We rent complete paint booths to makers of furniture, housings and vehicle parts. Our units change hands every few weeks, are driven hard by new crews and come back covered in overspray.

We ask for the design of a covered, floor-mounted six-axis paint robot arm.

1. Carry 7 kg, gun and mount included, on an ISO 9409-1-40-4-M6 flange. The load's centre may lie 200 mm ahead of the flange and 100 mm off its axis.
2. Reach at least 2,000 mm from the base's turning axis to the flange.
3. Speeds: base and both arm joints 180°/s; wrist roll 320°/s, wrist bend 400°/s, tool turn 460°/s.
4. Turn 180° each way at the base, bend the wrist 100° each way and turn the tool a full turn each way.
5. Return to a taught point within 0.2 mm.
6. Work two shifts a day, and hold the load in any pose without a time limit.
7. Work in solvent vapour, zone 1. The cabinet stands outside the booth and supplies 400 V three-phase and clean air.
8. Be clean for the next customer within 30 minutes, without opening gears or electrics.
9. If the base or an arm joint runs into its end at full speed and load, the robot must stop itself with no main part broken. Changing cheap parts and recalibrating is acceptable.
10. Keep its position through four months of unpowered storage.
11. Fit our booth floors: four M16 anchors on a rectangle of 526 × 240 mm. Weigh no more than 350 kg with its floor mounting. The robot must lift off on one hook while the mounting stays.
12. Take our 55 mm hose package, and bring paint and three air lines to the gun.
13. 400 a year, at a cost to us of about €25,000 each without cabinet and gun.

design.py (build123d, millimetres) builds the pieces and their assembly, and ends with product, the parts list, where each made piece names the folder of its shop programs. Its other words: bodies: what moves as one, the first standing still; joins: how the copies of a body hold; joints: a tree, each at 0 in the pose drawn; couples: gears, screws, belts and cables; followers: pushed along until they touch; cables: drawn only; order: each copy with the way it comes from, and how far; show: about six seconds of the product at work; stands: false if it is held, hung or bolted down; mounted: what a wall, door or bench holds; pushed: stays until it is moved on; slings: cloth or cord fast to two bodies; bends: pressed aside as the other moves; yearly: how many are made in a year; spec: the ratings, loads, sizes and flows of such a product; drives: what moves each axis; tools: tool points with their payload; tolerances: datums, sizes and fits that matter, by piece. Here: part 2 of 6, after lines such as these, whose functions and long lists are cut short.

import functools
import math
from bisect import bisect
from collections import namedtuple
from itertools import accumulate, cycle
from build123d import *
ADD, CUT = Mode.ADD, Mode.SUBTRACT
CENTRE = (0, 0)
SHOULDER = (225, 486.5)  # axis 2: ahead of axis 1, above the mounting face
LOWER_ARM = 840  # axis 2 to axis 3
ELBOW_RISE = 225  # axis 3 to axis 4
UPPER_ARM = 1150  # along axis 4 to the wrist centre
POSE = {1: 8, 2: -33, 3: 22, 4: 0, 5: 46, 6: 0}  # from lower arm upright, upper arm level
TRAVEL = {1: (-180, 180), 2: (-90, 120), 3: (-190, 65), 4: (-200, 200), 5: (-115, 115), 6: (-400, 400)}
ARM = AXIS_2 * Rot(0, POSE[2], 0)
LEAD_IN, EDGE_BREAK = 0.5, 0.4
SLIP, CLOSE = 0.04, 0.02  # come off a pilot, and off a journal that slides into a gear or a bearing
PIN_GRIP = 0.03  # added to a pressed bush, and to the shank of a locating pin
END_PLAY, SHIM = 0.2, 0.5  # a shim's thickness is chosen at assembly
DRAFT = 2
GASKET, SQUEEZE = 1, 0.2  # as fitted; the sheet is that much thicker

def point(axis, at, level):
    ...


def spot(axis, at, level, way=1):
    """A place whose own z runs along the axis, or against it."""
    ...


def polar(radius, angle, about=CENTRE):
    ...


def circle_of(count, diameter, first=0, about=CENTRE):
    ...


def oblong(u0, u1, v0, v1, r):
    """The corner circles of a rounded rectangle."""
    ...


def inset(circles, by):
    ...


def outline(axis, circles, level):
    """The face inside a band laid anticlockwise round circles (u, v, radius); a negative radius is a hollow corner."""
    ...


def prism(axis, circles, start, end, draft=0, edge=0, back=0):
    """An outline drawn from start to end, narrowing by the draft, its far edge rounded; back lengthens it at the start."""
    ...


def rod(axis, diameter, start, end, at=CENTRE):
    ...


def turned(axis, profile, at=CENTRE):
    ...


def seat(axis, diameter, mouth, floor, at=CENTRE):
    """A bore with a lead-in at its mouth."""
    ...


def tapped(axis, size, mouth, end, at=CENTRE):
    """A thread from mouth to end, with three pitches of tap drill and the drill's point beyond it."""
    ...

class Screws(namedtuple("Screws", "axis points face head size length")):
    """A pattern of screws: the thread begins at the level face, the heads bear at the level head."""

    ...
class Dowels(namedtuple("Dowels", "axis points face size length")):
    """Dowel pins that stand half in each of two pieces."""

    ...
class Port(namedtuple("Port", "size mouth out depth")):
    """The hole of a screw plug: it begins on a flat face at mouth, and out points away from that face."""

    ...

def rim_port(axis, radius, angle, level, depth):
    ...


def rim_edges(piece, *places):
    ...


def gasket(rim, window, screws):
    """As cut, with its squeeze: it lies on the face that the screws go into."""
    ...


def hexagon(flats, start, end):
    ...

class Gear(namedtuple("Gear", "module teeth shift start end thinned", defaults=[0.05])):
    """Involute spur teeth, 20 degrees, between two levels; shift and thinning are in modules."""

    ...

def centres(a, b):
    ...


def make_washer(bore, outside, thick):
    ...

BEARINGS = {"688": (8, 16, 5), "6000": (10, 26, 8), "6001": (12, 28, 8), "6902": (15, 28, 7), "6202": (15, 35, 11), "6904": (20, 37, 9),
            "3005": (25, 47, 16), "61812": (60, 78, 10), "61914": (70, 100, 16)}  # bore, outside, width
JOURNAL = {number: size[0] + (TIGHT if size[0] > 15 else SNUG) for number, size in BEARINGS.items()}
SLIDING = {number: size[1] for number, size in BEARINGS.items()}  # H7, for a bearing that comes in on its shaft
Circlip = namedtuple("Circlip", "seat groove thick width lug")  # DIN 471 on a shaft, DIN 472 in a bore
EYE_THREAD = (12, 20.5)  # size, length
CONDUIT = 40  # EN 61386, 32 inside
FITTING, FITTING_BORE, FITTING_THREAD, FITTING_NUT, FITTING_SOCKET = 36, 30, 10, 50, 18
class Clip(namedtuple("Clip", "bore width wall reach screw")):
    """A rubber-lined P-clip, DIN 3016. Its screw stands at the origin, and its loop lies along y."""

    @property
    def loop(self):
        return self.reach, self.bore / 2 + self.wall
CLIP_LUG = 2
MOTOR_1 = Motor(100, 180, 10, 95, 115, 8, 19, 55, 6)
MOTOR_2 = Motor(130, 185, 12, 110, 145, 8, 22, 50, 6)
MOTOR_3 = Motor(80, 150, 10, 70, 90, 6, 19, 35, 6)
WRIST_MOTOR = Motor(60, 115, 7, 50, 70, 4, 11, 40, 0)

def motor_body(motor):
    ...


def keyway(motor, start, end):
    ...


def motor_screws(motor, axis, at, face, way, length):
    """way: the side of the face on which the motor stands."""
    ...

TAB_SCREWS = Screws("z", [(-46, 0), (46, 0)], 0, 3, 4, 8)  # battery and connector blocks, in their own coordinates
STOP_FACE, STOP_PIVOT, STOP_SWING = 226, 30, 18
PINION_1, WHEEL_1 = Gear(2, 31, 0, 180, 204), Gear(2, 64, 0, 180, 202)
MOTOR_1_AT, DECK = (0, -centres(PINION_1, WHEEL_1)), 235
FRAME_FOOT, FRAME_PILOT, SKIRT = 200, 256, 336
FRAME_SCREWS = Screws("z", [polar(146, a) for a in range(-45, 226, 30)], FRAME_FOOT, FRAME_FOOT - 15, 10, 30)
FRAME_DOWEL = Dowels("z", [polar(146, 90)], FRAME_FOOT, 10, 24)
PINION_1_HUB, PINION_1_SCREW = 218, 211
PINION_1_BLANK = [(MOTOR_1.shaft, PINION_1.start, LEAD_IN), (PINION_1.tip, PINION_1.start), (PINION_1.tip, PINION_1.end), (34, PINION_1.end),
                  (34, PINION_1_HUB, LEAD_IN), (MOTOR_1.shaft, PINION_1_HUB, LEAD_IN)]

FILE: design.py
def make_axis_1_pinion():
    with BuildPart() as part:
        add(turned("z", PINION_1_BLANK))
        add([PINION_1.gaps("z"), keyway(MOTOR_1, PINION_1.start, PINION_1_HUB), rod("x", 4, -20, -5, (0, PINION_1_SCREW))], mode=CUT)
    return part.part


# ---------------------------------------------------------------- frame
FRAME_WALL, FRAME_NEAR, FRAME_FAR, FRAME_EDGE = 7, -120, 91, 52  # depths
FRAME_SIDE = [(254, 266, 62), (376, 330, -60), (*SHOULDER, 151), (192, 38, 600), (30, 452, 156), (-166, 580, -75), (-244, 384, 62), (-244, 266, 62)]
DOME_FOOT, DOME_BLEND = 240, 30  # the skirt closes in a half sphere, which blends into the sides
DOME_ROOM = [(SKIRT - 2 * FRAME_WALL, 246), (314, 274), (290, 306), (242, 344), (156, 383), (0, 383)]
COVER_SEAT, GEAR_SEAT_2, REAR_SEAT = -170, 95, -314
GEAR_RING_BACK = 68  # inner face of the ring that carries the gear cover
COVER_BOSS = [(299, 230, 22), (341, 424, -20), (*SHOULDER, 110), (119, 563, -20), (14, 424, 153), (-68, 523, 27), (-72, 308, 25), (109, 262, -20), (151, 230, 22)]
COVER_WALL = 5
# Cover of motor 1: a rim with a screw in each of four corners, and facets that rise to a narrow crown
COVER_1_RIM = [(92, 305, 20), (92, 530, 20), (14, 424, 151), (-68, 523, 25), (-72, 308, 23)]
COVER_1_CROWN = [(2, 352, 29), (2, 485, 29), (-7, 481, 37), (-16, 485, 29), (-16, 352, 29)]
COVER_1_LEVELS = (COVER_SEAT - GASKET, COVER_SEAT - 12, -226)
COVER_1_SCREWS = Screws("y", [(99, 299), (99, 535), (-72, 531), (-78, 301)], COVER_SEAT, COVER_SEAT - 9, 6, 20)
WINDOW_1 = [(62, 336, 38), (62, 502, 38), (12, 450, 104), (-40, 496, 40), (-42, 338, 40)]
# Cover of motor 2: a round head, a neck, and the measurement board's box
COVER_2_RIM = [(299, 230, 20), (341, 424, -22), (*SHOULDER, 108), (109, 424, -22), (151, 230, 20)]
COVER_2_HEAD, COVER_2_NECK, COVER_2_BOX = [(*SHOULDER, 99)], oblong(139, 311, 260, 480, 14), [(284, 212, 46), (306, 278, 24), (144, 278, 24), (166, 212, 46)]
COVER_2_FACES = (-222, -218, -236)  # head, neck, box
COVER_2_SCREWS = Screws("y", [(133, 444), (317, 444), (225, 586), (142, 312), (308, 312)], COVER_SEAT, COVER_SEAT - 9, 6, 20)
WINDOW_2 = [(280, 234, 14), (314, 420, -20), (*SHOULDER, 88), (136, 420, -20), (170, 234, 14)]
BOARD_SIZE, BOARD_HOLES, BOARD_THICK = (120, 56), (108, 44), 1.6
BOARD_POINTS = [(a * BOARD_HOLES[0] / 2, b * BOARD_HOLES[1] / 2) for a in (-1, 1) for b in (-1, 1)]
MEASURING_AT, MEASURING_SEAT = (225, 256), -221
MEASURING_SCREWS = Screws("y", BOARD_POINTS, MEASURING_SEAT, MEASURING_SEAT + BOARD_THICK, 3, 8).about(MEASURING_AT)
REAR_OUTLINE = [(0, 244, 40), (58, 228, 22), (58, 372, 22), (0, 356, 40), (-58, 372, 22), (-58, 228, 22)]
REAR_WINDOW, REAR_THICK = oblong(-64, 64, 222, 378, 18), 6
REAR_SCREWS = Screws("x", [(y, z) for y in (-66, 66) for z in (220, 380)], REAR_SEAT, REAR_SEAT - GASKET - REAR_THICK, 6, 16)
EYE_AT, EYE_SEAT, EYE_DEPTH = (137, 0), 640, 24
PLUG_AT, PLUG_SEAT = (356, 502), -116
FRAME_TEST_PORT = Port(10, point("y", PLUG_AT, PLUG_SEAT), Vector(0, -1, 0), 27)  # for the purge test's gauge
STOP_DOG, DOG_FOOT, DOG_HALVES = [(-274, 134, 12), (-200, 134, 12), (-190, 230, 12), (-274, 230, 12)], 122, (9, 26)  # its flanks lie flat on the swung toggle
DOG_FLOOR = 222  # the floor is thicker over the dog
HOSE_SIZE, HOSE_AT, HOSE_SLOPE = 55, (-304, 455), 45
HOSE_CLIP = Clip(HOSE_SIZE, 25, 3.5, 50, 8)
HOSE_SCREWS = Screws("y", [polar(HOSE_CLIP.reach, HOSE_SLOPE - 90, HOSE_AT)], GEAR_SEAT_2, GEAR_SEAT_2 + CLIP_LUG, HOSE_CLIP.screw, 16)
FRAME_PORT = (-190, 330)  # arm conduit
VALVE_SCREWS = Screws("y", [(22, 470), (62, 470)], GEAR_SEAT_2, GEAR_SEAT_2 + 10, 6, 20)

# Cycloidal reducers of axes 2 and 3, each on a gear cover that also carries the motor. Levels are y
Drive = namedtuple("Drive", "motor motor_face spigot rim body rear flange front output pilot cover_screws case_screws output_screws stop_radius")
SECTOR_THICK = 10
DRIVE_2 = Drive(MOTOR_2, 58, 224, 276, 186, 82, 221, 146, 160, 60, Screws("y", circle_of(12, 250, 15), GEAR_SEAT_2, 110, 10, 30),
                Screws("y", circle_of(12, 204), 110, 133, 10, 40), Screws("y", circle_of(12, 128, 15), 150, 180, 10, 45), 137)
DRIVE_3 = Drive(MOTOR_3, 28, 162, 206, 130, 46, 159, 102, 108, 50, Screws("y", circle_of(12, 188, 15), 55, 70, 6, 25),
                Screws("y", circle_of(12, 145), 70, 89, 8, 35), Screws("y", circle_of(9, 84, 10), 106, 136, 10, 45), 97)
CLOCKING_PIN = (8, 10, 15)  # diameter, shank, head


def pin_among(screws, angle, about=CENTRE):
    """The pin that clocks a ring of screws."""
    return Dowels("y", [polar(math.hypot(*screws.points[0]), angle, about)], screws.face, CLOCKING_PIN[0], 2 * CLOCKING_PIN[1])


def cover_pin(drive, about=CENTRE):
    return pin_among(drive.cover_screws, 180, about)


def hub_pin(drive, about=CENTRE):
    return pin_among(drive.output_screws, -90, about)


def stop_dog():
    foot, half = DOG_HALVES
    flare = foot + 120 * math.tan(math.radians(STOP_SWING))
    with BuildPart() as part:
        add([prism("y", STOP_DOG, 0, side * half, DRAFT, 2) for side in (-1, 1)])
        add(prism("x", [(-foot, DOG_FOOT, 0), (foot, DOG_FOOT, 0), (flare, DOG_FOOT + 120, 0), (-flare, DOG_FOOT + 120, 0)], REAR_SEAT, 0), mode=Mode.INTERSECT)
    return part.part


@functools.cache
def frame_body(foot):
    under = [(y, FRAME_FOOT + 3 + abs(y) * math.tan(math.radians(DRAFT)), 0) for y in (SKIRT, 0, -SKIRT)]
    with BuildPart() as part:
        add([prism("y", FRAME_SIDE, 0, side, DRAFT, FRAME_EDGE) for side in (FRAME_NEAR, FRAME_FAR)])
        with BuildSketch(Plane.YZ):
            with BuildLine():
                Polyline((0, DOME_FOOT + SKIRT / 2), (0, 100), (SKIRT / 2, 100), (SKIRT / 2, DOME_FOOT))
                CenterArc((0, DOME_FOOT), SKIRT / 2, 0, 90)
            make_face()
        revolve(axis=Axis.Z)
        fillet(part.edges(Select.NEW), DOME_BLEND)
        add(prism("x", [(-SKIRT, 0, 0), (SKIRT, 0, 0), *under], -SKIRT, SKIRT) - rod("z", SKIRT, foot, DOME_FOOT), mode=CUT)
    return part.part


def frame_outside(stock=0):
    with BuildPart() as part:
        add(frame_body(FRAME_FOOT - stock))
        add(prism("y", inset(COVER_BOSS, -3.6), 0, COVER_SEAT - stock, 1.2))
        add(prism("y", inset(COVER_BOSS, -3.6), 0, 30, 20))
        add(prism("y", [(*SHOULDER, DRIVE_2.rim / 2 + 4)], 0, GEAR_SEAT_2 + stock, DRAFT))
        add(prism("x", REAR_OUTLINE, -250, REAR_SEAT - stock))
        add([stop_dog(), *(prism("y", [(*p, 14)], 30, GEAR_SEAT_2 + stock, DRAFT) for p in HOSE_SCREWS.points)])
        add([rod("z", 34, 600, EYE_SEAT + stock, EYE_AT), prism("y", [(*PLUG_AT, 15)], -40, PLUG_SEAT - stock, DRAFT)])
        add([prism("y", pad, 60, GEAR_SEAT_2 + stock, DRAFT) for pad in ([(*FRAME_PORT, 29)], [(*p, 16) for p in VALVE_SCREWS.points])])
    return part.part


def frame_room(stock=0, prints=0):
    ledge = FRAME_FOOT + 26
    with BuildPart() as part:
        add([prism("y", inset(FRAME_SIDE, FRAME_WALL), 0, side, DRAFT, FRAME_EDGE - FRAME_WALL) for side in (FRAME_NEAR + FRAME_WALL, FRAME_FAR - FRAME_WALL)])
        add([rod("z", SKIRT - 4, FRAME_FOOT, ledge), rod("y", 310, GEAR_RING_BACK, 100, SHOULDER), rod("z", 36, 602, 650, EYE_AT)], mode=CUT)
        add([prism("z", oblong(REAR_SEAT, -150, FRAME_NEAR, FRAME_FAR, 0), FRAME_FOOT, DOG_FLOOR), *(rod("y", 24, 68, 100, p) for p in HOSE_SCREWS.points)], mode=CUT)
        add([prism("x", oblong(-130, 130, 190, 460, 0), REAR_SEAT, REAR_SEAT + 22), rod("y", 30, -130, -92, PLUG_AT),
             prism("y", [(*p, 14) for p in VALVE_SCREWS.points], 74, 100)], mode=CUT)
        add(turned("z", [(0, ledge), (SKIRT - 2 * FRAME_WALL, ledge), *DOME_ROOM]))
        add([rod("z", FRAME_PILOT - 2 * stock, FRAME_FOOT - prints, ledge + 4), prism("z", oblong(-57, 57, -152, -60, 14), FRAME_FOOT - prints, DECK + 21),
             rod("z", MOTOR_1.square + 6, DECK, 320, MOTOR_1_AT)])
        add([prism("y", window, -60, COVER_SEAT - prints) for window in (WINDOW_1, WINDOW_2)])
        add([rod("y", DRIVE_2.spigot - 2 * stock, 40, GEAR_SEAT_2 + prints, SHOULDER), prism("x", REAR_WINDOW, -240, REAR_SEAT - prints)])
        add(rod("y", FITTING - 8, 40, GEAR_SEAT_2 + prints, FRAME_PORT))
    return part.part


def make_frame():
    with BuildPart() as part:
        add(frame_outside())
        chamfer(rim_edges(part.part, Pos(Z=FRAME_FOOT), spot("x", CENTRE, REAR_SEAT), *(spot("y", CENTRE, y) for y in (COVER_SEAT, GEAR_SEAT_2))), EDGE_BREAK)
        add(frame_room(), mode=CUT)
        add([seat("y", DRIVE_2.spigot, GEAR_SEAT_2, 80, SHOULDER), seat("z", FRAME_PILOT, FRAME_FOOT, FRAME_FOOT + 10)], mode=CUT)
        add(FRAME_SCREWS.threads() + FRAME_DOWEL.holes(1) + DRIVE_2.cover_screws.about(SHOULDER).threads() + COVER_1_SCREWS.threads()
            + COVER_2_SCREWS.threads() + REAR_SCREWS.threads() + VALVE_SCREWS.threads() + HOSE_SCREWS.threads() + cover_pin(DRIVE_2, SHOULDER).holes(-1), mode=CUT)
        add([tapped("z", EYE_THREAD[0], EYE_SEAT, EYE_SEAT - EYE_DEPTH, EYE_AT), FRAME_TEST_PORT.hole(), rod("y", FITTING, 80, GEAR_SEAT_2, FRAME_PORT)], mode=CUT)
        add([rod("y", 5, 70, GEAR_SEAT_2, p) for p in VALVE_SCREWS.points], mode=CUT)
    return part.part


def motor_1_cover_outside(stock=0):
    rim, brow, crown = COVER_1_LEVELS
    with BuildPart() as part:
        loft([outline("y", inset(COVER_1_RIM, -0.05 * stock), rim + stock), outline("y", inset(COVER_1_RIM, 0.5), brow), outline("y", COVER_1_CROWN, crown)], ruled=True)
        fillet(part.edges().group_by(Axis.Y)[0], 6)
    return part.part


def motor_1_cover_room(stock=0, prints=0):
    rim, brow, crown = COVER_1_LEVELS
    with BuildPart() as part:
        loft([outline("y", WINDOW_1, rim + prints), outline("y", WINDOW_1, brow + 3), outline("y", inset(COVER_1_CROWN, 3), crown + COVER_WALL)], ruled=True)
    return part.part


def make_motor_1_cover():
    with BuildPart() as part:
        add(motor_1_cover_outside())
        add(motor_1_cover_room(), mode=CUT)
        add(COVER_1_SCREWS.holes(30), mode=CUT)
    return part.part


def make_motor_1_gasket():
    return gasket(COVER_1_RIM, WINDOW_1, COVER_1_SCREWS)


def motor_2_cover_outside(stock=0):
    rim = COVER_SEAT - GASKET
    with BuildPart() as part:
        add(prism("y", COVER_2_RIM, rim, rim - 13, DRAFT, 3, back=stock))
        for shape, face, edge in zip((COVER_2_HEAD, COVER_2_NECK, COVER_2_BOX), COVER_2_FACES, (3, 6, 10)):
            add(prism("y", shape, rim, face, DRAFT, edge, back=stock))
    return part.part


def motor_2_cover_room(stock=0, prints=0):
    rim, (head, neck, box) = COVER_SEAT - GASKET, COVER_2_FACES
    with BuildPart() as part:
        add(prism("y", WINDOW_2, rim, neck + COVER_WALL, DRAFT, 3, back=prints))
        add(prism("y", oblong(132, 318, 178, 292, 36), rim - 7, box + COVER_WALL, DRAFT, 5))
        add([prism("y", [(*p, 7)], box, MEASURING_SEAT + stock, DRAFT) for p in MEASURING_SCREWS.points], mode=CUT)
    return part.part


def make_motor_2_cover():
    with BuildPart() as part:
        add(motor_2_cover_outside())
        add(motor_2_cover_room(), mode=CUT)
        add(COVER_2_SCREWS.holes(60) + MEASURING_SCREWS.threads(), mode=CUT)
    return part.part


def make_motor_2_gasket():
    return gasket(COVER_2_RIM, WINDOW_2, COVER_2_SCREWS)


# The rear cover carries the brake release buttons, the brake board, the battery and the harness connectors
REAR_INSIDE, STANDOFF = REAR_SEAT - GASKET, 10
BRAKE_BOARD_AT, BATTERY_AT, CONNECTORS_AT = (0, 315), (0, 274), (0, 243)
BUTTONS, BUTTON, BUTTON_PITCH, BUTTON_DEPTH, BUTTON_NUT = [(70 - 20 * n, 360) for n in POSE], 12, 0.75, 18, (14, 3)  # one for each axis
BRAKE_POSTS = Screws("x", BOARD_POINTS, REAR_INSIDE, REAR_INSIDE + STANDOFF + BOARD_THICK, 3, 8).about(BRAKE_BOARD_AT)
BLOCK_SIZE, BATTERY_SIZE = (80, 36, 26), (76, 22, 22)


def make_rear_cover():
    with BuildPart() as part:
        add(prism("x", REAR_OUTLINE, REAR_INSIDE, REAR_SCREWS.head))
        add(REAR_SCREWS.holes() + BRAKE_POSTS.threads(REAR_THICK) + [rod("x", BUTTON + 0.2, REAR_INSIDE, REAR_SCREWS.head, p) for p in BUTTONS], mode=CUT)
        add([spot("x", at, REAR_INSIDE) * hole for at in (BATTERY_AT, CONNECTORS_AT) for hole in TAB_SCREWS.threads(REAR_THICK)], mode=CUT)
    return part.part


def make_rear_gasket():
    return gasket(REAR_OUTLINE, REAR_WINDOW, REAR_SCREWS)


@functools.cache
def make_brake_button():
    """Its cap is drawn in one with its body"""
    with BuildPart() as part:
        add(turned("z", [(0, -BUTTON_DEPTH), (10, -BUTTON_DEPTH), (10, -12), (BUTTON, -12), (BUTTON, 0), (14, 0), (14, 1.5, 0.8), (9.6, 1.5), (9.6, 0.5), (9, 0.5), (9, 1.8, 0.25), (0, 1.8)]))
    return part.part


@functools.cache
def make_tabbed_case(size):
    """A bought case with a screw tab at each end: the battery, and the harness's connector blocks."""
    with BuildPart() as part:
        add(prism("z", [(*p, 7) for p in TAB_SCREWS.points], 0, TAB_SCREWS.head))
        add(prism("z", oblong(-size[0] / 2, size[0] / 2, -size[1] / 2, size[1] / 2, 3), 0, size[2], edge=2))
        add(TAB_SCREWS.holes(), mode=CUT)
    return part.part


@functools.cache
def make_standoff():  # male-female, M3 x 10 + 5
    with BuildPart() as part:
        add([hexagon(5.5, 0, STANDOFF), rod("z", 3, -5, 0)])
        add(rod("z", 3, 2, STANDOFF), mode=CUT)
    return part.part


def bare_board():
    with BuildPart() as part:
        with BuildSketch():
            Rectangle(*BOARD_SIZE)
            with Locations(*BOARD_POINTS):
                Circle(1.6, mode=CUT)
        extrude(amount=BOARD_THICK)
    return part.part


def make_measurement_board():
    return bare_board()


def make_brake_board():
    return bare_board()


HOSE_PORT, VALVE_OUTLETS, VALVE_BOTTOM = (119, 562), [(x, 128) for x in (18, 34, 50, 66)], 478  # (y, z); (x, y)


def make_paint_valve_block():  # paint regulator and air valves
    with BuildPart() as part:
        add(prism("y", oblong(8, 76, 456, 520, 6), GEAR_SEAT_2, VALVE_SCREWS.head))
        add(prism("x", oblong(GEAR_SEAT_2 + 1, 141, 486, 586, 6), 10, 74))
        add([rod("x", 42, -12, 12, HOSE_PORT), *(rod("z", 12, VALVE_BOTTOM, 490, p) for p in VALVE_OUTLETS)])
        add(VALVE_SCREWS.holes(), mode=CUT)
    return part.part


# ---------------------------------------------------------------- drives of axes 2 and 3
OVERTRAVEL = {2: 3, 3: 1, 5: 0.5}
# Axis 2 stops on a block with a buffer on each side of its web; a dowel and two of the gear cover's screws, class 10.9, hold its foot
BUFFER, BUFFER_STUD, BUFFER_AT = (50, 60), (10, 12), (153, -DRIVE_2.stop_radius)
STOP_BLOCK_HALF, STOP_WEB_HALF, STOP_BLOCK_EDGES, STOP_BLOCK_HOLLOW = 45, 15, (-163, -100), DRIVE_2.flange + 2
STOP_FOOT_TOP, STOP_BLOCK_TOP = BUFFER_AT[0] - BUFFER[0] / 2 - 1, BUFFER_AT[0] + BUFFER[0] / 2
STOP_BLOCK_SCREWS = DRIVE_2.cover_screws._replace(points=DRIVE_2.cover_screws.points[8:10], head=120, length=40)
STOP_BLOCK_DOWEL = Dowels("y", [(0, -125)], DRIVE_2.case_screws.face, 16, 30)
# Axis 3 stops where a flat of the lower arm's pin meets one of two polyurethane pads on a steel wedge; three dowels and five of the gear cover's screws hold
# its foot. A run-on at full speed with 7 kg (145 J) squeezes a pad to half its thickness with 30 kN
STOP_PIN_SIZE, STOP_PIN_DEPTH, STOP_FLATS, DAMPER = 32, 48, 18, (32, 32, 24)
STOP_PIN_LENGTH, STOP_PIN_AT = DAMPER[1] + 1, (0, LOWER_ARM - DRIVE_3.stop_radius)
STOP_PIN = [(0, -STOP_PIN_DEPTH), (STOP_PIN_SIZE + 2 * PIN_GRIP, -STOP_PIN_DEPTH, 1.5), (STOP_PIN_SIZE + 2 * PIN_GRIP, STOP_PIN_LENGTH, 1), (0, STOP_PIN_LENGTH)]
WEDGE_ANGLE, WEDGE_BACK, WEDGE_NOSE = 90 - TRAVEL[3][1] - OVERTRAVEL[3], 117, 1.5
WEDGE_OFFSET = STOP_FLATS / 2 + DAMPER[2]
WEDGE_APEX = WEDGE_OFFSET / math.sin(math.radians(WEDGE_ANGLE))
WEDGE = [(WEDGE_APEX * (1 + WEDGE_NOSE / WEDGE_OFFSET), 0, WEDGE_NOSE), *((WEDGE_BACK, side * (WEDGE_BACK - WEDGE_APEX) * math.tan(math.radians(WEDGE_ANGLE)), 0) for side in (-1, 1))]
WEDGE_FOOT, WEDGE_HOLLOW = [(54, -66, 3), (70, -76, 8), (WEDGE_BACK - 28, -14, 30), (WEDGE_BACK - 28, 14, 30), (70, 76, 8), (54, 66, 3)], DRIVE_3.flange + 2
WEDGE_TOP = DRIVE_3.output_screws.face + SECTOR_THICK - 1
# The backward pad stands further round, on a web of its own, so that the upper arm stops before it can meet the frame.
# Web and foot are drawn as if the pin stood on x when it meets that pad
BACKSTOP_ANGLE = 270 + TRAVEL[3][0] - OVERTRAVEL[3]
BACKSTOP, BACKSTOP_FOOT = [(81, -WEDGE_OFFSET, 0), (81, -65, 0), (113, -50, 0), (113, -WEDGE_OFFSET, 0)], oblong(66, 106, -66, 5, 4)
WEDGE_FOOT_TOP = WEDGE_TOP - STOP_PIN_LENGTH
WEDGE_SCREWS = DRIVE_3.cover_screws._replace(points=[DRIVE_3.cover_screws.points[k] for k in (-2, -1, 0, 1, 2)], head=75, length=30)
WEDGE_DOWELS = Dowels("y", [polar(92, a) for a in (-30, 30, 63)], DRIVE_3.case_screws.face, 10, 20)
GEAR_COVER_SCREWS = {n: drive.cover_screws._replace(points=[p for p in drive.cover_screws.points if p not in taken.points])
                     for n, drive, taken in ((2, DRIVE_2, STOP_BLOCK_SCREWS), (3, DRIVE_3, WEDGE_SCREWS))}
SECTOR_HUB, SECTOR_REACH = 104, 160  # radii, axis 2
# At zero the notch of a sector plate faces a brass index plate on the gear cover's rim (axis 2), or the nose of the wedge (axis 3)
INDEX_BEARING, INDEX_NOTCH = 90, 3
INDEX_SECTOR = [(0, 0, 66), (72, -14, 6), (72, 14, 6)]
INDEX_PLATE = [(-10, -4, 2), (10, -4, 2), (10, 14, 2), (0, 41, 0.5), (-10, 14, 2)]
INDEX_SCREWS = Screws("z", [(-6, 0), (6, 0)], 0, 2, 4, 8)
GREASE_BEARINGS, GREASE_WAY = (52.5, 232.5), 8  # fill and drain; each leads by a groove to the back of the reducer


def drive_motor_screws(drive):
    return motor_screws(drive.motor, "y", CENTRE, drive.motor_face, -1, 25 if drive.motor.screw == 8 else 20)


def gear_cover_profile(drive):
    back, front = drive.cover_screws.face, drive.case_screws.face
    return [(drive.motor.pilot, drive.motor_face, LEAD_IN), (drive.spigot - SLIP, drive.motor_face, 1), (drive.spigot - SLIP, back), (drive.rim, back, LEAD_IN),
            (drive.rim, front, 1), (drive.body, front, LEAD_IN), (drive.body, drive.rear - 1), (drive.motor.pilot, drive.rear - 1)]


def on_rim(drive, angle):
    """The middle of a flat on the gear cover's rim."""
    radius = drive.rim / 2 - 1
    return rim_port("y", radius, angle, (drive.cover_screws.face + drive.case_screws.face) / 2, radius - drive.body / 2)


def index_place():
    flat = on_rim(DRIVE_2, INDEX_BEARING)
    return Location(Plane(flat.mouth, x_dir=Vector(0, 1, 0).cross(flat.out), z_dir=flat.out))


def gear_cover(drive, dowels):
    back, front = drive.cover_screws.face, drive.case_screws.face
    with BuildPart() as part:
        add(turned("y", gear_cover_profile(drive)))
        add(drive.cover_screws.holes() + drive.case_screws.threads() + drive_motor_screws(drive).threads(), mode=CUT)
        add([on_rim(drive, a).face(50, 3) for a in GREASE_BEARINGS], mode=CUT)
        add([cut for a in GREASE_BEARINGS for cut in (on_rim(drive, a).hole(), rod("y", GREASE_WAY, drive.rear - 1, front, polar(drive.body / 2, a)))], mode=CUT)
        add(seat("y", CLOCKING_PIN[0], back, front, cover_pin(drive).points[0]), mode=CUT)
        add([seat("y", dowels.size, front, back, p) for p in dowels.points], mode=CUT)
        if drive == DRIVE_2:
            add([on_rim(drive, INDEX_BEARING).face(50, 3), *(index_place() * hole for hole in INDEX_SCREWS.threads())], mode=CUT)
    return part.part


def make_axis_2_gear_cover():
    return gear_cover(DRIVE_2, STOP_BLOCK_DOWEL)


def make_axis_3_gear_cover():
    return gear_cover(DRIVE_3, WEDGE_DOWELS)


def make_reducer_case(drive):
    back, front, bore = drive.case_screws.face, drive.case_screws.head, drive.output + 0.2
    with BuildPart() as part:
        add(turned("y", [(bore, drive.rear), (drive.body - SLIP, drive.rear, 1), (drive.body - SLIP, back), (drive.flange, back), (drive.flange, front), (drive.body - 2, front),
                         (drive.body - 2, drive.front, 1), (bore, drive.front), (bore, front + 0.1), (bore + 10, front + 0.1), (bore + 10, back - 12.1), (bore, back - 12.1)]))
        add(drive.case_screws.holes(), mode=CUT)
    return part.part


def make_reducer_output(drive):
    back, front, face = drive.case_screws.face, drive.case_screws.head, drive.output_screws.face
    with BuildPart() as part:
        add(turned("y", [(36.2, drive.rear + 1), (drive.output, drive.rear + 1), (drive.output, back - 12), (drive.output + 10, back - 12), (drive.output + 10, front),
                         (drive.output, front), (drive.output, face, 1), (drive.pilot - SLIP, face), (drive.pilot - SLIP, face + SECTOR_THICK + 6, 1),
                         (0, face + SECTOR_THICK + 6), (0, front + 1), (36.2, front + 1)]))
        add(drive.output_screws.threads() + hub_pin(drive).holes(-1), mode=CUT)
    return part.part


def make_reducer_input(drive):
    """The reducer's input gear, in the coordinates of the motor that carries it."""
    motor, tip = drive.motor, drive.case_screws.head - drive.motor_face
    with BuildPart() as part:
        add(turned("z", [(motor.shaft, 8, LEAD_IN), (36, 8), (36, tip, 1), (0, tip), (0, motor.reach), (motor.shaft, motor.reach)]))
        add([keyway(motor, 8, motor.reach), rod("x", 4, -20, -5, (0, INPUT_SCREW))], mode=CUT)
    return part.part


INPUT_SCREW = 14


def sector_holes(drive, notch_radius, notch_bearing):
    """A sector plate is clamped between reducer and lower arm."""
    back, front = drive.output_screws.face, drive.output_screws.face + SECTOR_THICK
    notch = [(*polar(notch_radius + out, notch_bearing), INDEX_NOTCH / 2) for out in (0, 30)]
    return [rod("y", drive.pilot + 0.6, back, front), rod("y", CLOCKING_PIN[0] + 0.3, back, front, hub_pin(drive).points[0]), prism("y", notch, back, front), *drive.output_screws.holes()]


def make_axis_2_sector_plate():
    """Just past each end of the travel one of its flanks lies flat on a buffer."""
    (back, ahead), root = TRAVEL[2], SECTOR_HUB - 10
    first, last = ({r: end + side * (OVERTRAVEL[2] + math.degrees(math.asin((STOP_WEB_HALF + BUFFER[1]) / r))) for r in (root, SECTOR_REACH)} for end, side in ((ahead - 90, 1), (back + 270, -1)))
    with BuildPart() as part:
        with BuildSketch(Plane.XZ.offset(-DRIVE_2.output_screws.face)):
            with BuildLine():
                Polyline(polar(SECTOR_REACH, last[SECTOR_REACH]), polar(root, last[root]), polar(root, first[root]), polar(SECTOR_REACH, first[SECTOR_REACH]))
                CenterArc(CENTRE, SECTOR_REACH, first[SECTOR_REACH], last[SECTOR_REACH] - first[SECTOR_REACH])
            make_face()
            Circle(SECTOR_HUB)
            fillet([v for v in vertices() if abs(v.Y) > 0.01], 4)
        extrude(amount=-SECTOR_THICK)
        add(sector_holes(DRIVE_2, DRIVE_2.rim / 2 - 2, INDEX_BEARING), mode=CUT)
    return part.part


def make_axis_3_sector_plate():
    with BuildPart() as part:
        add(prism("y", INDEX_SECTOR, DRIVE_3.output_screws.face, DRIVE_3.output_screws.face + SECTOR_THICK))
        add(sector_holes(DRIVE_3, INDEX_SECTOR[1][0], 0), mode=CUT)
    return part.part


def make_stop_wedge():
    foot = WEDGE_DOWELS.face
    with BuildPart() as part:
        add([prism("y", WEDGE_FOOT, foot, WEDGE_FOOT_TOP), prism("y", WEDGE, foot, WEDGE_TOP)])
        add([Rot(0, -BACKSTOP_ANGLE, 0) * prism("y", shape, foot, top) for shape, top in ((BACKSTOP_FOOT, WEDGE_FOOT_TOP), (BACKSTOP, WEDGE_TOP))])
        add([rod("y", WEDGE_HOLLOW, foot, WEDGE_TOP), *WEDGE_SCREWS.holes(WEDGE_TOP - WEDGE_SCREWS.head)], mode=CUT)
        add([seat("y", WEDGE_DOWELS.size, foot, WEDGE_FOOT_TOP, p) for p in WEDGE_DOWELS.points], mode=CUT)
    return part.part


def make_stop_block():
    foot = STOP_BLOCK_DOWEL.face
    with BuildPart() as part:
        add([prism("y", oblong(-half, half, *STOP_BLOCK_EDGES, 0), foot, top) for half, top in ((STOP_BLOCK_HALF, STOP_FOOT_TOP), (STOP_WEB_HALF, STOP_BLOCK_TOP))])
        add([rod("y", STOP_BLOCK_HOLLOW, foot, STOP_BLOCK_TOP), *STOP_BLOCK_SCREWS.holes(10), *STOP_BLOCK_DOWEL.holes(1)], mode=CUT)
        add(rod("x", BUFFER_STUD[0], -STOP_WEB_HALF, STOP_WEB_HALF, BUFFER_AT), mode=CUT)
    return part.part


@functools.cache
def make_stop_buffer():
    """Polyurethane bonded between two steel plates."""
    (outside, height), (size, length) = BUFFER, BUFFER_STUD
    with BuildPart() as part:
        add(turned("z", [(0, -length), (size, -length, 0.6), (size, 0), (outside, 0), (outside, 3), (outside - 2, 4), (outside - 2, height - 7), (outside, height - 6),
                         (outside, height, LEAD_IN), (0, height)]))
    return part.part

def make_index_plate():
    with BuildPart() as part:
        add(prism("z", INDEX_PLATE, 0, INDEX_SCREWS.head))
        add(INDEX_SCREWS.holes(), mode=CUT)
    return part.part


def make_stop_pin():
    with BuildPart() as part:
        add(turned("z", STOP_PIN))
        add([Rot(0, 0, turn) * prism("z", oblong(STOP_FLATS / 2, STOP_PIN_SIZE, -STOP_PIN_SIZE, STOP_PIN_SIZE, 0), 0, STOP_PIN_LENGTH) for turn in (0, 180)], mode=CUT)
    return part.part


# ---------------------------------------------------------------- lower arm, under the sleeve
ARM_MIDDLE, ARM_HALF, ARM_WALL, ARM_OUTSIDE = 228, 48, 8, 282
ARM_BEAM = [(0, 0, 92), (0, LOWER_ARM, 62)]
Hub = namedtuple("Hub", "at radius mouth drive")
HUBS = [Hub(CENTRE, 104, 170, DRIVE_2), Hub((0, LOWER_ARM), 76, 120, DRIVE_3)]
CAP_DEPTH, CAP_PRESS = 9, 0.08
# The reducers' output screws, class 10.9, bear on hardened washers (300 HV), which spread their preload over the casting
HUB_WASHER, HUB_SPOT_FACE = (10.5, 20, 2), 21
STOP_BOSS = [(0, LOWER_ARM, 62), (*STOP_PIN_AT, 32)]
TUBES = (8, 8, 6, 6)  # paint, atomising air, fan air, trigger air
# Two rubber-lined clips on the guide hold the arm conduit and the gun's tubes fast
GUIDE_SEAT, GUIDE_LEVEL, GUIDE_THICK, GUIDE_FACES = 176, 330, 20, (196, 208)
GUIDE_SCREWS = Screws("y", [(-42, 0), (-18, 0)], GUIDE_SEAT, GUIDE_SEAT - 10, 6, 20)
GUIDE_PAD = [(x, GUIDE_LEVEL, 11) for x, _ in GUIDE_SCREWS.points]
CONDUIT_CLIP, TUBE_CLIP = Clip(CONDUIT, GUIDE_THICK, 3.5, 36, 8), Clip(18, 12, 2.5, 17, 5)
CONDUIT_CLIP_SCREW = Screws("y", [(-97, 0)], GUIDE_FACES[1], GUIDE_FACES[1] + CLIP_LUG, CONDUIT_CLIP.screw, 16)
ARM_CLIP_SCREW = Screws("y", [(-118, 0)], GUIDE_FACES[0], GUIDE_FACES[0] - CLIP_LUG, TUBE_CLIP.screw, 10)
GUIDE_OUTLINE = [(-10, GUIDE_SCREWS.head + 2, 2), (-10, GUIDE_SEAT - 2, 2), (-79, GUIDE_SEAT + 8, -8), (-89, GUIDE_FACES[1] - 2, 2), (-138, GUIDE_FACES[1] - 2, 2),
                 (-138, GUIDE_FACES[0] + 2, 2), (-110, GUIDE_FACES[0] - 3, -3), (-92, GUIDE_SCREWS.head + 15, 15)]


def hub_face(hub):
    return hub.drive.output_screws.face + SECTOR_THICK


def hub_floor(hub):
    return hub.drive.output_screws.head + 2


def washer_seats(hub):
    screws = hub.drive.output_screws.about(hub.at)
    return screws._replace(head=screws.head - HUB_WASHER[2])


def hub_washers(hub):
    seats = washer_seats(hub)
    return [ARM * spot("y", p, seats.head) * make_washer(*HUB_WASHER) for p in seats.points]


def arm_pin(hub):
    return hub_pin(hub.drive, hub.at)._replace(face=hub_face(hub), length=2 * (CLOCKING_PIN[2] - SECTOR_THICK))


def lower_arm_outside(stock=0):
    with BuildPart() as part:
        add([prism("y", ARM_BEAM, ARM_MIDDLE, ARM_MIDDLE + side * ARM_HALF, 3, 22) for side in (-1, 1)])
        add([prism("y", [(*hub.at, hub.radius)], ARM_MIDDLE, end, DRAFT) for hub in HUBS for end in (hub_face(hub) - stock, ARM_OUTSIDE + stock)])
        add([prism("y", GUIDE_PAD, 190, GUIDE_SEAT - stock, DRAFT), prism("y", STOP_BOSS, ARM_MIDDLE - 20, hub_face(HUBS[1]) - stock, DRAFT)])
    return part.part


def lower_arm_room(stock=0, prints=0):
    with BuildPart() as part:
        add([prism("y", inset(ARM_BEAM, ARM_WALL), ARM_MIDDLE, ARM_MIDDLE + side * (ARM_HALF - ARM_WALL), 3, 14) for side in (-1, 1)])
        add(prism("y", GUIDE_PAD, 180, 197, DRAFT, 3), mode=CUT)
        for hub in HUBS:
            floor = hub_floor(hub)
            add(turned("y", [(0, floor), (hub.mouth - 6, floor, 4), (hub.mouth - 6, ARM_OUTSIDE + prints), (0, ARM_OUTSIDE + prints)], hub.at))
    return part.part


def make_lower_arm():
    with BuildPart() as part:
        add(lower_arm_outside())
        add(lower_arm_room(), mode=CUT)
        for hub in HUBS:
            add([seat("y", hub.mouth, ARM_OUTSIDE, ARM_OUTSIDE - CAP_DEPTH - 1, hub.at), seat("y", hub.drive.pilot, hub_face(hub), hub_face(hub) + 7, hub.at)], mode=CUT)
            seats = washer_seats(hub)
            add([rod("y", HUB_SPOT_FACE, seats.head, hub_floor(hub), p) for p in seats.points], mode=CUT)
            add(seats.holes() + arm_pin(hub).holes(1), mode=CUT)
        add([*GUIDE_SCREWS.about((0, GUIDE_LEVEL)).threads(), seat("y", STOP_PIN_SIZE, hub_face(HUBS[1]), hub_face(HUBS[1]) + STOP_PIN_DEPTH, STOP_PIN_AT)], mode=CUT)
    return part.part


def hub_cap_profile(hub):
    return [(0, 0), (hub.mouth - 8, 0), (hub.mouth - 8, -CAP_DEPTH), (hub.mouth + CAP_PRESS, -CAP_DEPTH, 1), (hub.mouth + CAP_PRESS, 0), (hub.mouth + 14, 0),
            (hub.mouth + 14, 3.5, 1.5), (hub.mouth - 12, 3.5), (hub.mouth - 20, 6), (0, 6)]


def make_shoulder_cap():
    with BuildPart() as part:
        add(turned("y", hub_cap_profile(HUBS[0])))
    return part.part


def make_elbow_cap():
    with BuildPart() as part:
        add(turned("y", hub_cap_profile(HUBS[1])))
    return part.part


def make_conduit_guide():
    with BuildPart() as part:
        add(prism("z", GUIDE_OUTLINE, -GUIDE_THICK / 2, GUIDE_THICK / 2))
        add(GUIDE_SCREWS.holes() + CONDUIT_CLIP_SCREW.threads() + ARM_CLIP_SCREW.threads(GUIDE_FACES[1] - GUIDE_FACES[0]), mode=CUT)
    return part.part


# ---------------------------------------------------------------- elbow, under the hood
# Places across axis 4 are (y, z) from that axis; levels are x from axis 3.
BARREL, LOBE_AT, ELBOW_NEAR, ELBOW_FAR, ELBOW_WALL = 106, polar(138, -115), -99, DRIVE_3.cover_screws.face, 7
ELBOW_SIDE = [(0, 0, BARREL), (*LOBE_AT, 40)]
ELBOW_WINDOW, ELBOW_LEDGE = [(0, 0, 84), (*LOBE_AT, 22)], ELBOW_NEAR + 22
ELBOW_NECK, NECK_SIDES = oblong(-18, 88, 30, 170, 14), (-84, 52)
HOLDING_LUGS, LUG_TIP = (-45, *range(20, 196, 25)), 73  # in the window; they hold the casting on the mill
ELBOW_FEET, FOOT_STUMP = [(15, 165), (15, 225)], -97  # cast level with the flange, to stand on in the mill, and milled off last
COVER_3_FACE = -137
COVER_3_SCREWS = Screws("y", [polar(94, a) for a in (-45, 20, 90, 165)] + [polar(31, a, LOBE_AT) for a in (-175, -55)], ELBOW_NEAR, ELBOW_NEAR - 9, 6, 20)
ON_AXIS_4 = (0, ELBOW_RISE)
BOX_BACK, BOX_FRONT, FRONT_FLANGE, PLATE = -25, 120, 16, 10
MOTOR_BOX = [(0, -54, 40), (62, -60, 32), (49, 25, 45), (0, 32, 40), (-49, 25, 45), (-62, -60, 32)]

MOTOR_4_PINION, FIRST_WHEEL = Gear(0.8, 21, 0, 143, 153), Gear(0.8, 110, 0, 144, 152)
LAYSHAFT_PINION, WHEEL_4 = Gear(1.25, 12, 0.4, 161, 177), Gear(1.25, 120, -0.4, 162, 176)
LAYSHAFT_BEARING, MOTOR_4_BEARING = 195, 55
LAYSHAFT_AT = polar(centres(LAYSHAFT_PINION, WHEEL_4), LAYSHAFT_BEARING)
MOTOR_4_AT = polar(centres(MOTOR_4_PINION, FIRST_WHEEL), MOTOR_4_BEARING, LAYSHAFT_AT)
CASE_BACK, CASE_FLOOR, CASE_FRONT, CASE_NOSE = BOX_FRONT + PLATE, 180, 194, 284
CASE_EARS = [polar(93, -90), polar(93, -22), polar(93, 48), polar(93, 130), polar(62, 150, LAYSHAFT_AT), polar(62, 235, LAYSHAFT_AT)]
CASE_RIM = [(*CASE_EARS[0], 9), (0, 0, 89), (*CASE_EARS[1], 9), (0, 0, 89), (*CASE_EARS[2], 9), (0, 0, 89), (*CASE_EARS[3], 9), (*CASE_EARS[4], 9),
            (*LAYSHAFT_AT, 58), (*CASE_EARS[5], 9)]
CASE_CHAMBER = [(0, 0, 81), (*LAYSHAFT_AT, 50)]
CASE_SCREWS = Screws("x", CASE_EARS, BOX_FRONT, CASE_BACK + 8, 6, 30)
CASE_PINS = [(-96, 40), (-42, -85)]
HOUSING_DOWELS = Dowels("x", CASE_PINS, BOX_FRONT + PLATE / 2, 6, 24)
MOTOR_4_SCREWS = motor_screws(WRIST_MOTOR, "x", MOTOR_4_AT, BOX_FRONT, -1, 16)

# T5 belts from motors 5 and 6 to the coaxial shafts
BELT_PITCH, BELT_WIDTH, BELT_TEETH, BELT_CENTRES, SMALL_PULLEY, LARGE_PULLEY = 5, 10, 60, 67, 14, 48
BELT_BEARINGS, BELT_LEVELS, PULLEY_FACE, PULLEY_HUB, PULLEY_WALL = {5: -45, 6: -135}, {5: -51, 6: -65}, 12, 10, 5.5
BELT_MOTOR_AT = {n: polar(BELT_CENTRES, a) for n, a in BELT_BEARINGS.items()}
BELT_RIM, BELT_COVER_FACE = BOX_BACK - PLATE, -90
NUT_PLATE_FACE, NUT_PLATE_THICK, NUT_PLATE_LUGS = BOX_BACK + WRIST_MOTOR.flange, 5, (-90, 0, 90)
BELT_MOTOR_SCREWS = [Screws("x", [polar(WRIST_MOTOR.circle / 2, a + lug, BELT_MOTOR_AT[n]) for lug in NUT_PLATE_LUGS], NUT_PLATE_FACE, BELT_RIM + 6, 4, 16)
                     for n, a in BELT_BEARINGS.items()]
NUT_PLATE_HOLES = [polar(WRIST_MOTOR.circle / 2, lug) for lug in NUT_PLATE_LUGS]
BELT_ROOM = [(0, 0, 45), (*BELT_MOTOR_AT[6], 22), (*BELT_MOTOR_AT[5], 22)]
BELT_PLATE_SCREWS = Screws("x", [(84, 0), (-84, 0)], BOX_BACK, BELT_RIM + 6, 6, 16)
BELT_COVER_SCREWS = Screws("x", [(0, -84), (78, 43), (0, 61), (-78, 43)], BOX_BACK, BELT_RIM - 8, 6, 30)
# A dowel and a diamond pin hold the belt plate's bearing in line with the outer shaft's two seals
BELT_PINS, BELT_PIN_BOSS = Dowels("x", [(86, 14), (-86, 14)], BOX_BACK, 6, 16), (16, 14)  # boss: diameter, length
HOUSING_PIN = (HOUSING_DOWELS.size, 4.5, 7)  # diamond pin: diameter, shank, head

# Spindle, tube and shafts
SPINDLE_BEARINGS, SPINDLE_FLANGE, SEAL_4 = (182, 254), (287, 302), (80, 100, 10)
TUBE_END, TUBE_WAIST, TUBE_INSIDE, TUBE_LIP = 115, 104, 90, 4
FORK_BACK, WRIST_PLATE_BACK = -148, -156  # from the wrist centre
TUBE_LENGTH = UPPER_ARM + WRIST_PLATE_BACK - SPINDLE_FLANGE[1]
WHEEL_4_SCREWS = Screws("x", circle_of(8, 54), 186, 174, 6, 20)
WHEEL_4_END = WHEEL_4_SCREWS.face - SHIM
SPINDLE_SCREWS = Screws("x", circle_of(10, 103), SPINDLE_FLANGE[1], SPINDLE_FLANGE[1] - 8, 6, 20)
FORK_SCREWS = Screws("x", [polar(51.5, a + k) for a in (90, 270) for k in (-15, 0, 15)], WRIST_PLATE_BACK, FORK_BACK + 10, 5, 30)
OUTER_SHAFT, INNER_SHAFT = (20, 14), (12, 7)
SPINDLE_SEAL = (OUTER_SHAFT[0], 40, 7)  # it keeps the grease of axis 4 out of the arm tube
SPINDLE_SEAL_END = WHEEL_4_SCREWS.face + SPINDLE_SEAL[2] + LEAD_IN
SPINDLE = [(36, SPINDLE_SEAL_END), (SPINDLE_SEAL[1], SPINDLE_SEAL_END), (SPINDLE_SEAL[1], WHEEL_4_SCREWS.face, LEAD_IN), (JOURNAL["61914"], WHEEL_4_SCREWS.face, LEAD_IN),
           (JOURNAL["61914"], 270), (SEAL_4[0], 270, 1), (SEAL_4[0], SPINDLE_FLANGE[0]), (122, SPINDLE_FLANGE[0], 1),
           (122, SPINDLE_FLANGE[1] + TUBE_LIP, LEAD_IN), (TUBE_END, SPINDLE_FLANGE[1] + TUBE_LIP, LEAD_IN), (TUBE_END, SPINDLE_FLANGE[1]), (56, SPINDLE_FLANGE[1], 1), (56, 216), (36, 206)]
WHEEL_4_BLANK = [(30, WHEEL_4_SCREWS.head), (70, WHEEL_4_SCREWS.head), (80, 169), (130, 169), (136, WHEEL_4.start), (WHEEL_4.tip, WHEEL_4.start), (WHEEL_4.tip, WHEEL_4.end),
                 (79, WHEEL_4.end), (79, SPINDLE_BEARINGS[0]), (70 - SLIP, SPINDLE_BEARINGS[0]), (70 - SLIP, WHEEL_4_END, LEAD_IN), (30, WHEEL_4_END, LEAD_IN)]
ARM_TUBE = [(TUBE_INSIDE, 0), (TUBE_END - SLIP, 0, LEAD_IN), (TUBE_END - SLIP, 26), (TUBE_WAIST, 56), (TUBE_WAIST, TUBE_LENGTH - 56), (TUBE_END - SLIP, TUBE_LENGTH - 26),
            (TUBE_END - SLIP, TUBE_LENGTH, LEAD_IN), (TUBE_INSIDE, TUBE_LENGTH)]
LAYSHAFT_ENDS = (CASE_BACK - 8, CASE_FLOOR + 8)
LAYSHAFT = [(0, LAYSHAFT_ENDS[0] + 0.5), (JOURNAL["6000"], LAYSHAFT_ENDS[0] + 0.5, LEAD_IN), (JOURNAL["6000"], CASE_BACK), (12, CASE_BACK, 0.3),
            (12, LAYSHAFT_PINION.start), (LAYSHAFT_PINION.tip, LAYSHAFT_PINION.start), (LAYSHAFT_PINION.tip, LAYSHAFT_PINION.end), (12, LAYSHAFT_PINION.end), (12, CASE_FLOOR),
            (JOURNAL["6000"], CASE_FLOOR), (JOURNAL["6000"], LAYSHAFT_ENDS[1] - 0.5, LEAD_IN), (0, LAYSHAFT_ENDS[1] - 0.5)]
HUB_BACK, LAYSHAFT_PIN = 132, Dowels("y", [(137.5, 0)], 0, 4, 20)
FIRST_WHEEL_BLANK = [(12, HUB_BACK, LEAD_IN), (24, HUB_BACK, LEAD_IN), (24, FIRST_WHEEL.start), (FIRST_WHEEL.tip, FIRST_WHEEL.start), (FIRST_WHEEL.tip, FIRST_WHEEL.end), (12, FIRST_WHEEL.end, LEAD_IN)]
BUSH_SEAT, SHANK_SEAT = (15, 13), (8, 29)  # reamed into their ends: diameter, depth
OUTER_SHAFT_ENDS = (BELT_LEVELS[5] - PULLEY_FACE / 2, UPPER_ARM - 139)
INNER_SHAFT_ENDS = (BELT_LEVELS[6] - PULLEY_FACE / 2 - PULLEY_HUB, UPPER_ARM - 141)
SHAFT_PIN, BEVEL_DOGS = -160, -146  # from the wrist centre
PULLEY_SCREW, HUB_SIDE = PULLEY_FACE / 2 + PULLEY_HUB / 2, {5: 1, 6: -1}
DOG_HOLES = {5: [BELT_LEVELS[5] + PULLEY_SCREW, UPPER_ARM + BEVEL_DOGS], 6: [BELT_LEVELS[6] - PULLEY_SCREW]}
# The bearing at the wrist locates the outer shaft: a circlip holds each of its rings. The rear bearing rides between a circlip and the pulley, and floats
# in the belt plate's plain bore, which takes up the arm's tolerances and its growth when warm
SHAFT_CIRCLIP, BORE_CIRCLIP = Circlip(OUTER_SHAFT[0], 19, 1.2, 2.6, 4), Circlip(BEARINGS["6904"][1], 39, 1.5, 3.6, 5.4)
LOCATING_BACK = WRIST_PLATE_BACK - BEARINGS["6904"][2]
SHAFT_GROOVES = [(UPPER_ARM + LOCATING_BACK, -1), (BELT_RIM + BEARINGS["6904"][2] + 2 * END_PLAY, 1)]  # face, way
# Three guide rings steady the inner shaft in the outer one's bore; no span is longer than 320, and none whirls below 16000 rpm
GUIDE_RING, GUIDE_RINGS = (INNER_SHAFT[0] - 1, OUTER_SHAFT[1] - 0.2, 9.5), (265, 585, 905)
RING_GROOVES = [(x - END_PLAY, x + GUIDE_RING[2] + END_PLAY) for x in GUIDE_RINGS]
SHAFT_SEAL = (OUTER_SHAFT[0], 30, 7)  # in the gear plate: it closes the purged motor box toward the arm
NOSE_SYNC, SPINDLE_SYNC = [(0, 55), (0, 60)], [(0, 58), (0, 63)]
CASE_PORTS = [Port(8, point("x", at, CASE_FRONT - 2), Vector(1, 0, 0), 15) for at in ((-84, 10), (-72, -52))]  # fill and drain


def raised(circles):
    return [(y, z + ELBOW_RISE, r) for y, z, r in circles]


def elbow_outside(stock=0):
    back = BOX_FRONT - FRONT_FLANGE + 1
    with BuildPart() as part:
        add([prism("y", ELBOW_SIDE, 0, side, 1.2) for side in (ELBOW_NEAR - stock, ELBOW_FAR + stock)])
        add([prism("y", ELBOW_NECK, 0, side, 1.2, 10) for side in NECK_SIDES])
        add(prism("x", raised(MOTOR_BOX), BOX_BACK - stock, BOX_FRONT + stock))
        add([prism("y", [(*p, 7)], -89, CASE_EARS[4][0] - 9 if stock else FOOT_STUMP, 1.2) for p in ELBOW_FEET])
        add(prism("x", raised(CASE_RIM), back - 3, BOX_FRONT + stock) & prism("z", [(back - 3, 0, 0), (back, -150, 0), (200, -150, 0), (200, 150, 0), (back, 150, 0)], 0, 400))
    return part.part


def elbow_room(stock=0, prints=0):
    inside = raised(inset(MOTOR_BOX, ELBOW_WALL))
    bosses = BELT_PLATE_SCREWS.about(ON_AXIS_4).points + BELT_COVER_SCREWS.about(ON_AXIS_4).points
    with BuildPart() as part:
        add([prism("x", inside, BOX_BACK - prints, BOX_FRONT - FRONT_FLANGE), prism("x", raised(oblong(-70, 72, -74, 62, 50)), 0, BOX_FRONT - ELBOW_WALL)])
        add([rod("x", 19, BOX_BACK - stock, BOX_BACK + 23, p) for p in bosses], mode=CUT)
        add([rod("x", BELT_PIN_BOSS[0], BOX_BACK - stock, BOX_BACK + BELT_PIN_BOSS[1], (y, z + ELBOW_RISE)) for y, z in BELT_PINS.points], mode=CUT)
        add(prism("x", raised([(4, -4, 22), (-14, 44, 12), (-61, 33, 25), (-74, -4, 10)]), BOX_FRONT - 2 * FRONT_FLANGE, BOX_FRONT + prints))
        add(prism("y", inset(ELBOW_NECK, ELBOW_WALL + 2), NECK_SIDES[0] + ELBOW_WALL, NECK_SIDES[1] - ELBOW_WALL) - rod("y", 2 * BARREL, 30, 60))
        add(prism("y", inset(ELBOW_SIDE, ELBOW_WALL + 1), ELBOW_LEDGE, 30))
        add([prism("y", ELBOW_WINDOW, ELBOW_NEAR - prints, 0) - [rod("y", 24, ELBOW_NEAR + 8, ELBOW_NEAR + 16, polar(LUG_TIP + 12, a)) for a in HOLDING_LUGS],
             rod("y", DRIVE_3.spigot - 2 * stock, 0, ELBOW_FAR + prints)])
    return part.part


def make_elbow_housing():
    with BuildPart() as part:
        add(elbow_outside())
        add(elbow_room(), mode=CUT)
        add([seat("y", DRIVE_3.spigot, ELBOW_FAR, 40), rod("y", FITTING, 25, ELBOW_FAR, LOBE_AT)], mode=CUT)
        add(DRIVE_3.cover_screws.threads() + cover_pin(DRIVE_3).holes(-1) + COVER_3_SCREWS.threads(), mode=CUT)
        add([Pos(0, *ON_AXIS_4) * hole for hole in CASE_SCREWS.threads() + BELT_PLATE_SCREWS.threads() + BELT_COVER_SCREWS.threads()
             + HOUSING_DOWELS._replace(face=BOX_FRONT).holes(-1, 8) + BELT_PINS.holes(1)], mode=CUT)
    return part.part


def motor_3_cover_outside(stock=0):
    with BuildPart() as part:
        add(prism("y", inset(ELBOW_SIDE, 2), ELBOW_NEAR - GASKET, ELBOW_NEAR - 11, DRAFT, 2, back=stock))
        add(prism("y", inset(ELBOW_WINDOW, -7), ELBOW_NEAR - 2, COVER_3_FACE, 8, 14))
    return part.part


def motor_3_cover_room(stock=0, prints=0):
    with BuildPart() as part:
        add([prism("y", ELBOW_WINDOW, ELBOW_NEAR - GASKET, COVER_3_FACE + COVER_WALL, 8, 10), prism("y", ELBOW_WINDOW, ELBOW_NEAR - GASKET, ELBOW_NEAR + prints)])
    return part.part


def make_motor_3_cover():
    with BuildPart() as part:
        add(motor_3_cover_outside())
        add(motor_3_cover_room(), mode=CUT)
        add(COVER_3_SCREWS.holes(30), mode=CUT)
    return part.part


def make_motor_3_gasket():
    return gasket(inset(ELBOW_SIDE, 2), ELBOW_WINDOW, COVER_3_SCREWS)


def make_belt_plate():
    with BuildPart() as part:
        add(prism("x", MOTOR_BOX, BELT_RIM, BOX_BACK))
        add([seat("x", SLIDING["6904"], BELT_RIM, BOX_BACK), *(seat("x", BELT_PINS.size, BELT_RIM, BOX_BACK, p) for p in BELT_PINS.points)], mode=CUT)
        add([rod("x", WRIST_MOTOR.pilot + 2, BELT_RIM, BOX_BACK, at) for at in BELT_MOTOR_AT.values()], mode=CUT)  # the motors slide to tension the belts
        add([hole for screws in BELT_MOTOR_SCREWS for hole in screws.holes(8)] + BELT_PLATE_SCREWS.holes(8) + BELT_COVER_SCREWS.holes(), mode=CUT)
    return part.part


@functools.cache
def make_nut_plate():
    """Lies behind a belt motor's flange, so that the motor is clamped, and its belt tensioned, from the belt's side."""
    with BuildPart() as part:
        with BuildSketch():
            Circle(WRIST_MOTOR.circle / 2 + 1)
            split(bisect_by=Plane.YZ)
            with Locations(*NUT_PLATE_HOLES):
                Circle(6)
        extrude(amount=NUT_PLATE_THICK)
        add(prism("z", inset(motor_body(WRIST_MOTOR), -1), 0, NUT_PLATE_THICK), mode=CUT)
        add([rod("z", WRIST_MOTOR.screw, 0, NUT_PLATE_THICK, p) for p in NUT_PLATE_HOLES], mode=CUT)
    return part.part


def belt_cover_outside(stock=0):
    with BuildPart() as part:
        add(prism("x", MOTOR_BOX, BELT_RIM, BELT_RIM - 9, DRAFT, 3, back=stock))
        add(prism("x", inset(BELT_ROOM, -COVER_WALL), BELT_RIM - 1, BELT_COVER_FACE, DRAFT, 12))
    return part.part


def belt_cover_room(stock=0, prints=0):
    return prism("x", BELT_ROOM, BELT_RIM, BELT_COVER_FACE + COVER_WALL, DRAFT, 7, back=prints)


def make_belt_cover():
    with BuildPart() as part:
        add(belt_cover_outside())
        add(belt_cover_room(), mode=CUT)
        add(BELT_COVER_SCREWS.holes(4), mode=CUT)
    return part.part


def make_gear_plate():
    with BuildPart() as part:
        add(prism("x", CASE_RIM, BOX_FRONT, CASE_BACK))
        add([seat("x", SHAFT_SEAL[1], CASE_BACK, BOX_FRONT), seat("x", WRIST_MOTOR.pilot, BOX_FRONT, CASE_BACK, MOTOR_4_AT)], mode=CUT)
        add([seat("x", SLIDING["6000"], CASE_BACK, LAYSHAFT_ENDS[0], LAYSHAFT_AT), rod("x", 20, CASE_BACK, LAYSHAFT_ENDS[0] - 0.5, LAYSHAFT_AT)], mode=CUT)
        add(MOTOR_4_SCREWS.threads(PLATE) + CASE_SCREWS.holes() + [seat("x", HOUSING_DOWELS.size, CASE_BACK, BOX_FRONT, p) for p in CASE_PINS], mode=CUT)
    return part.part
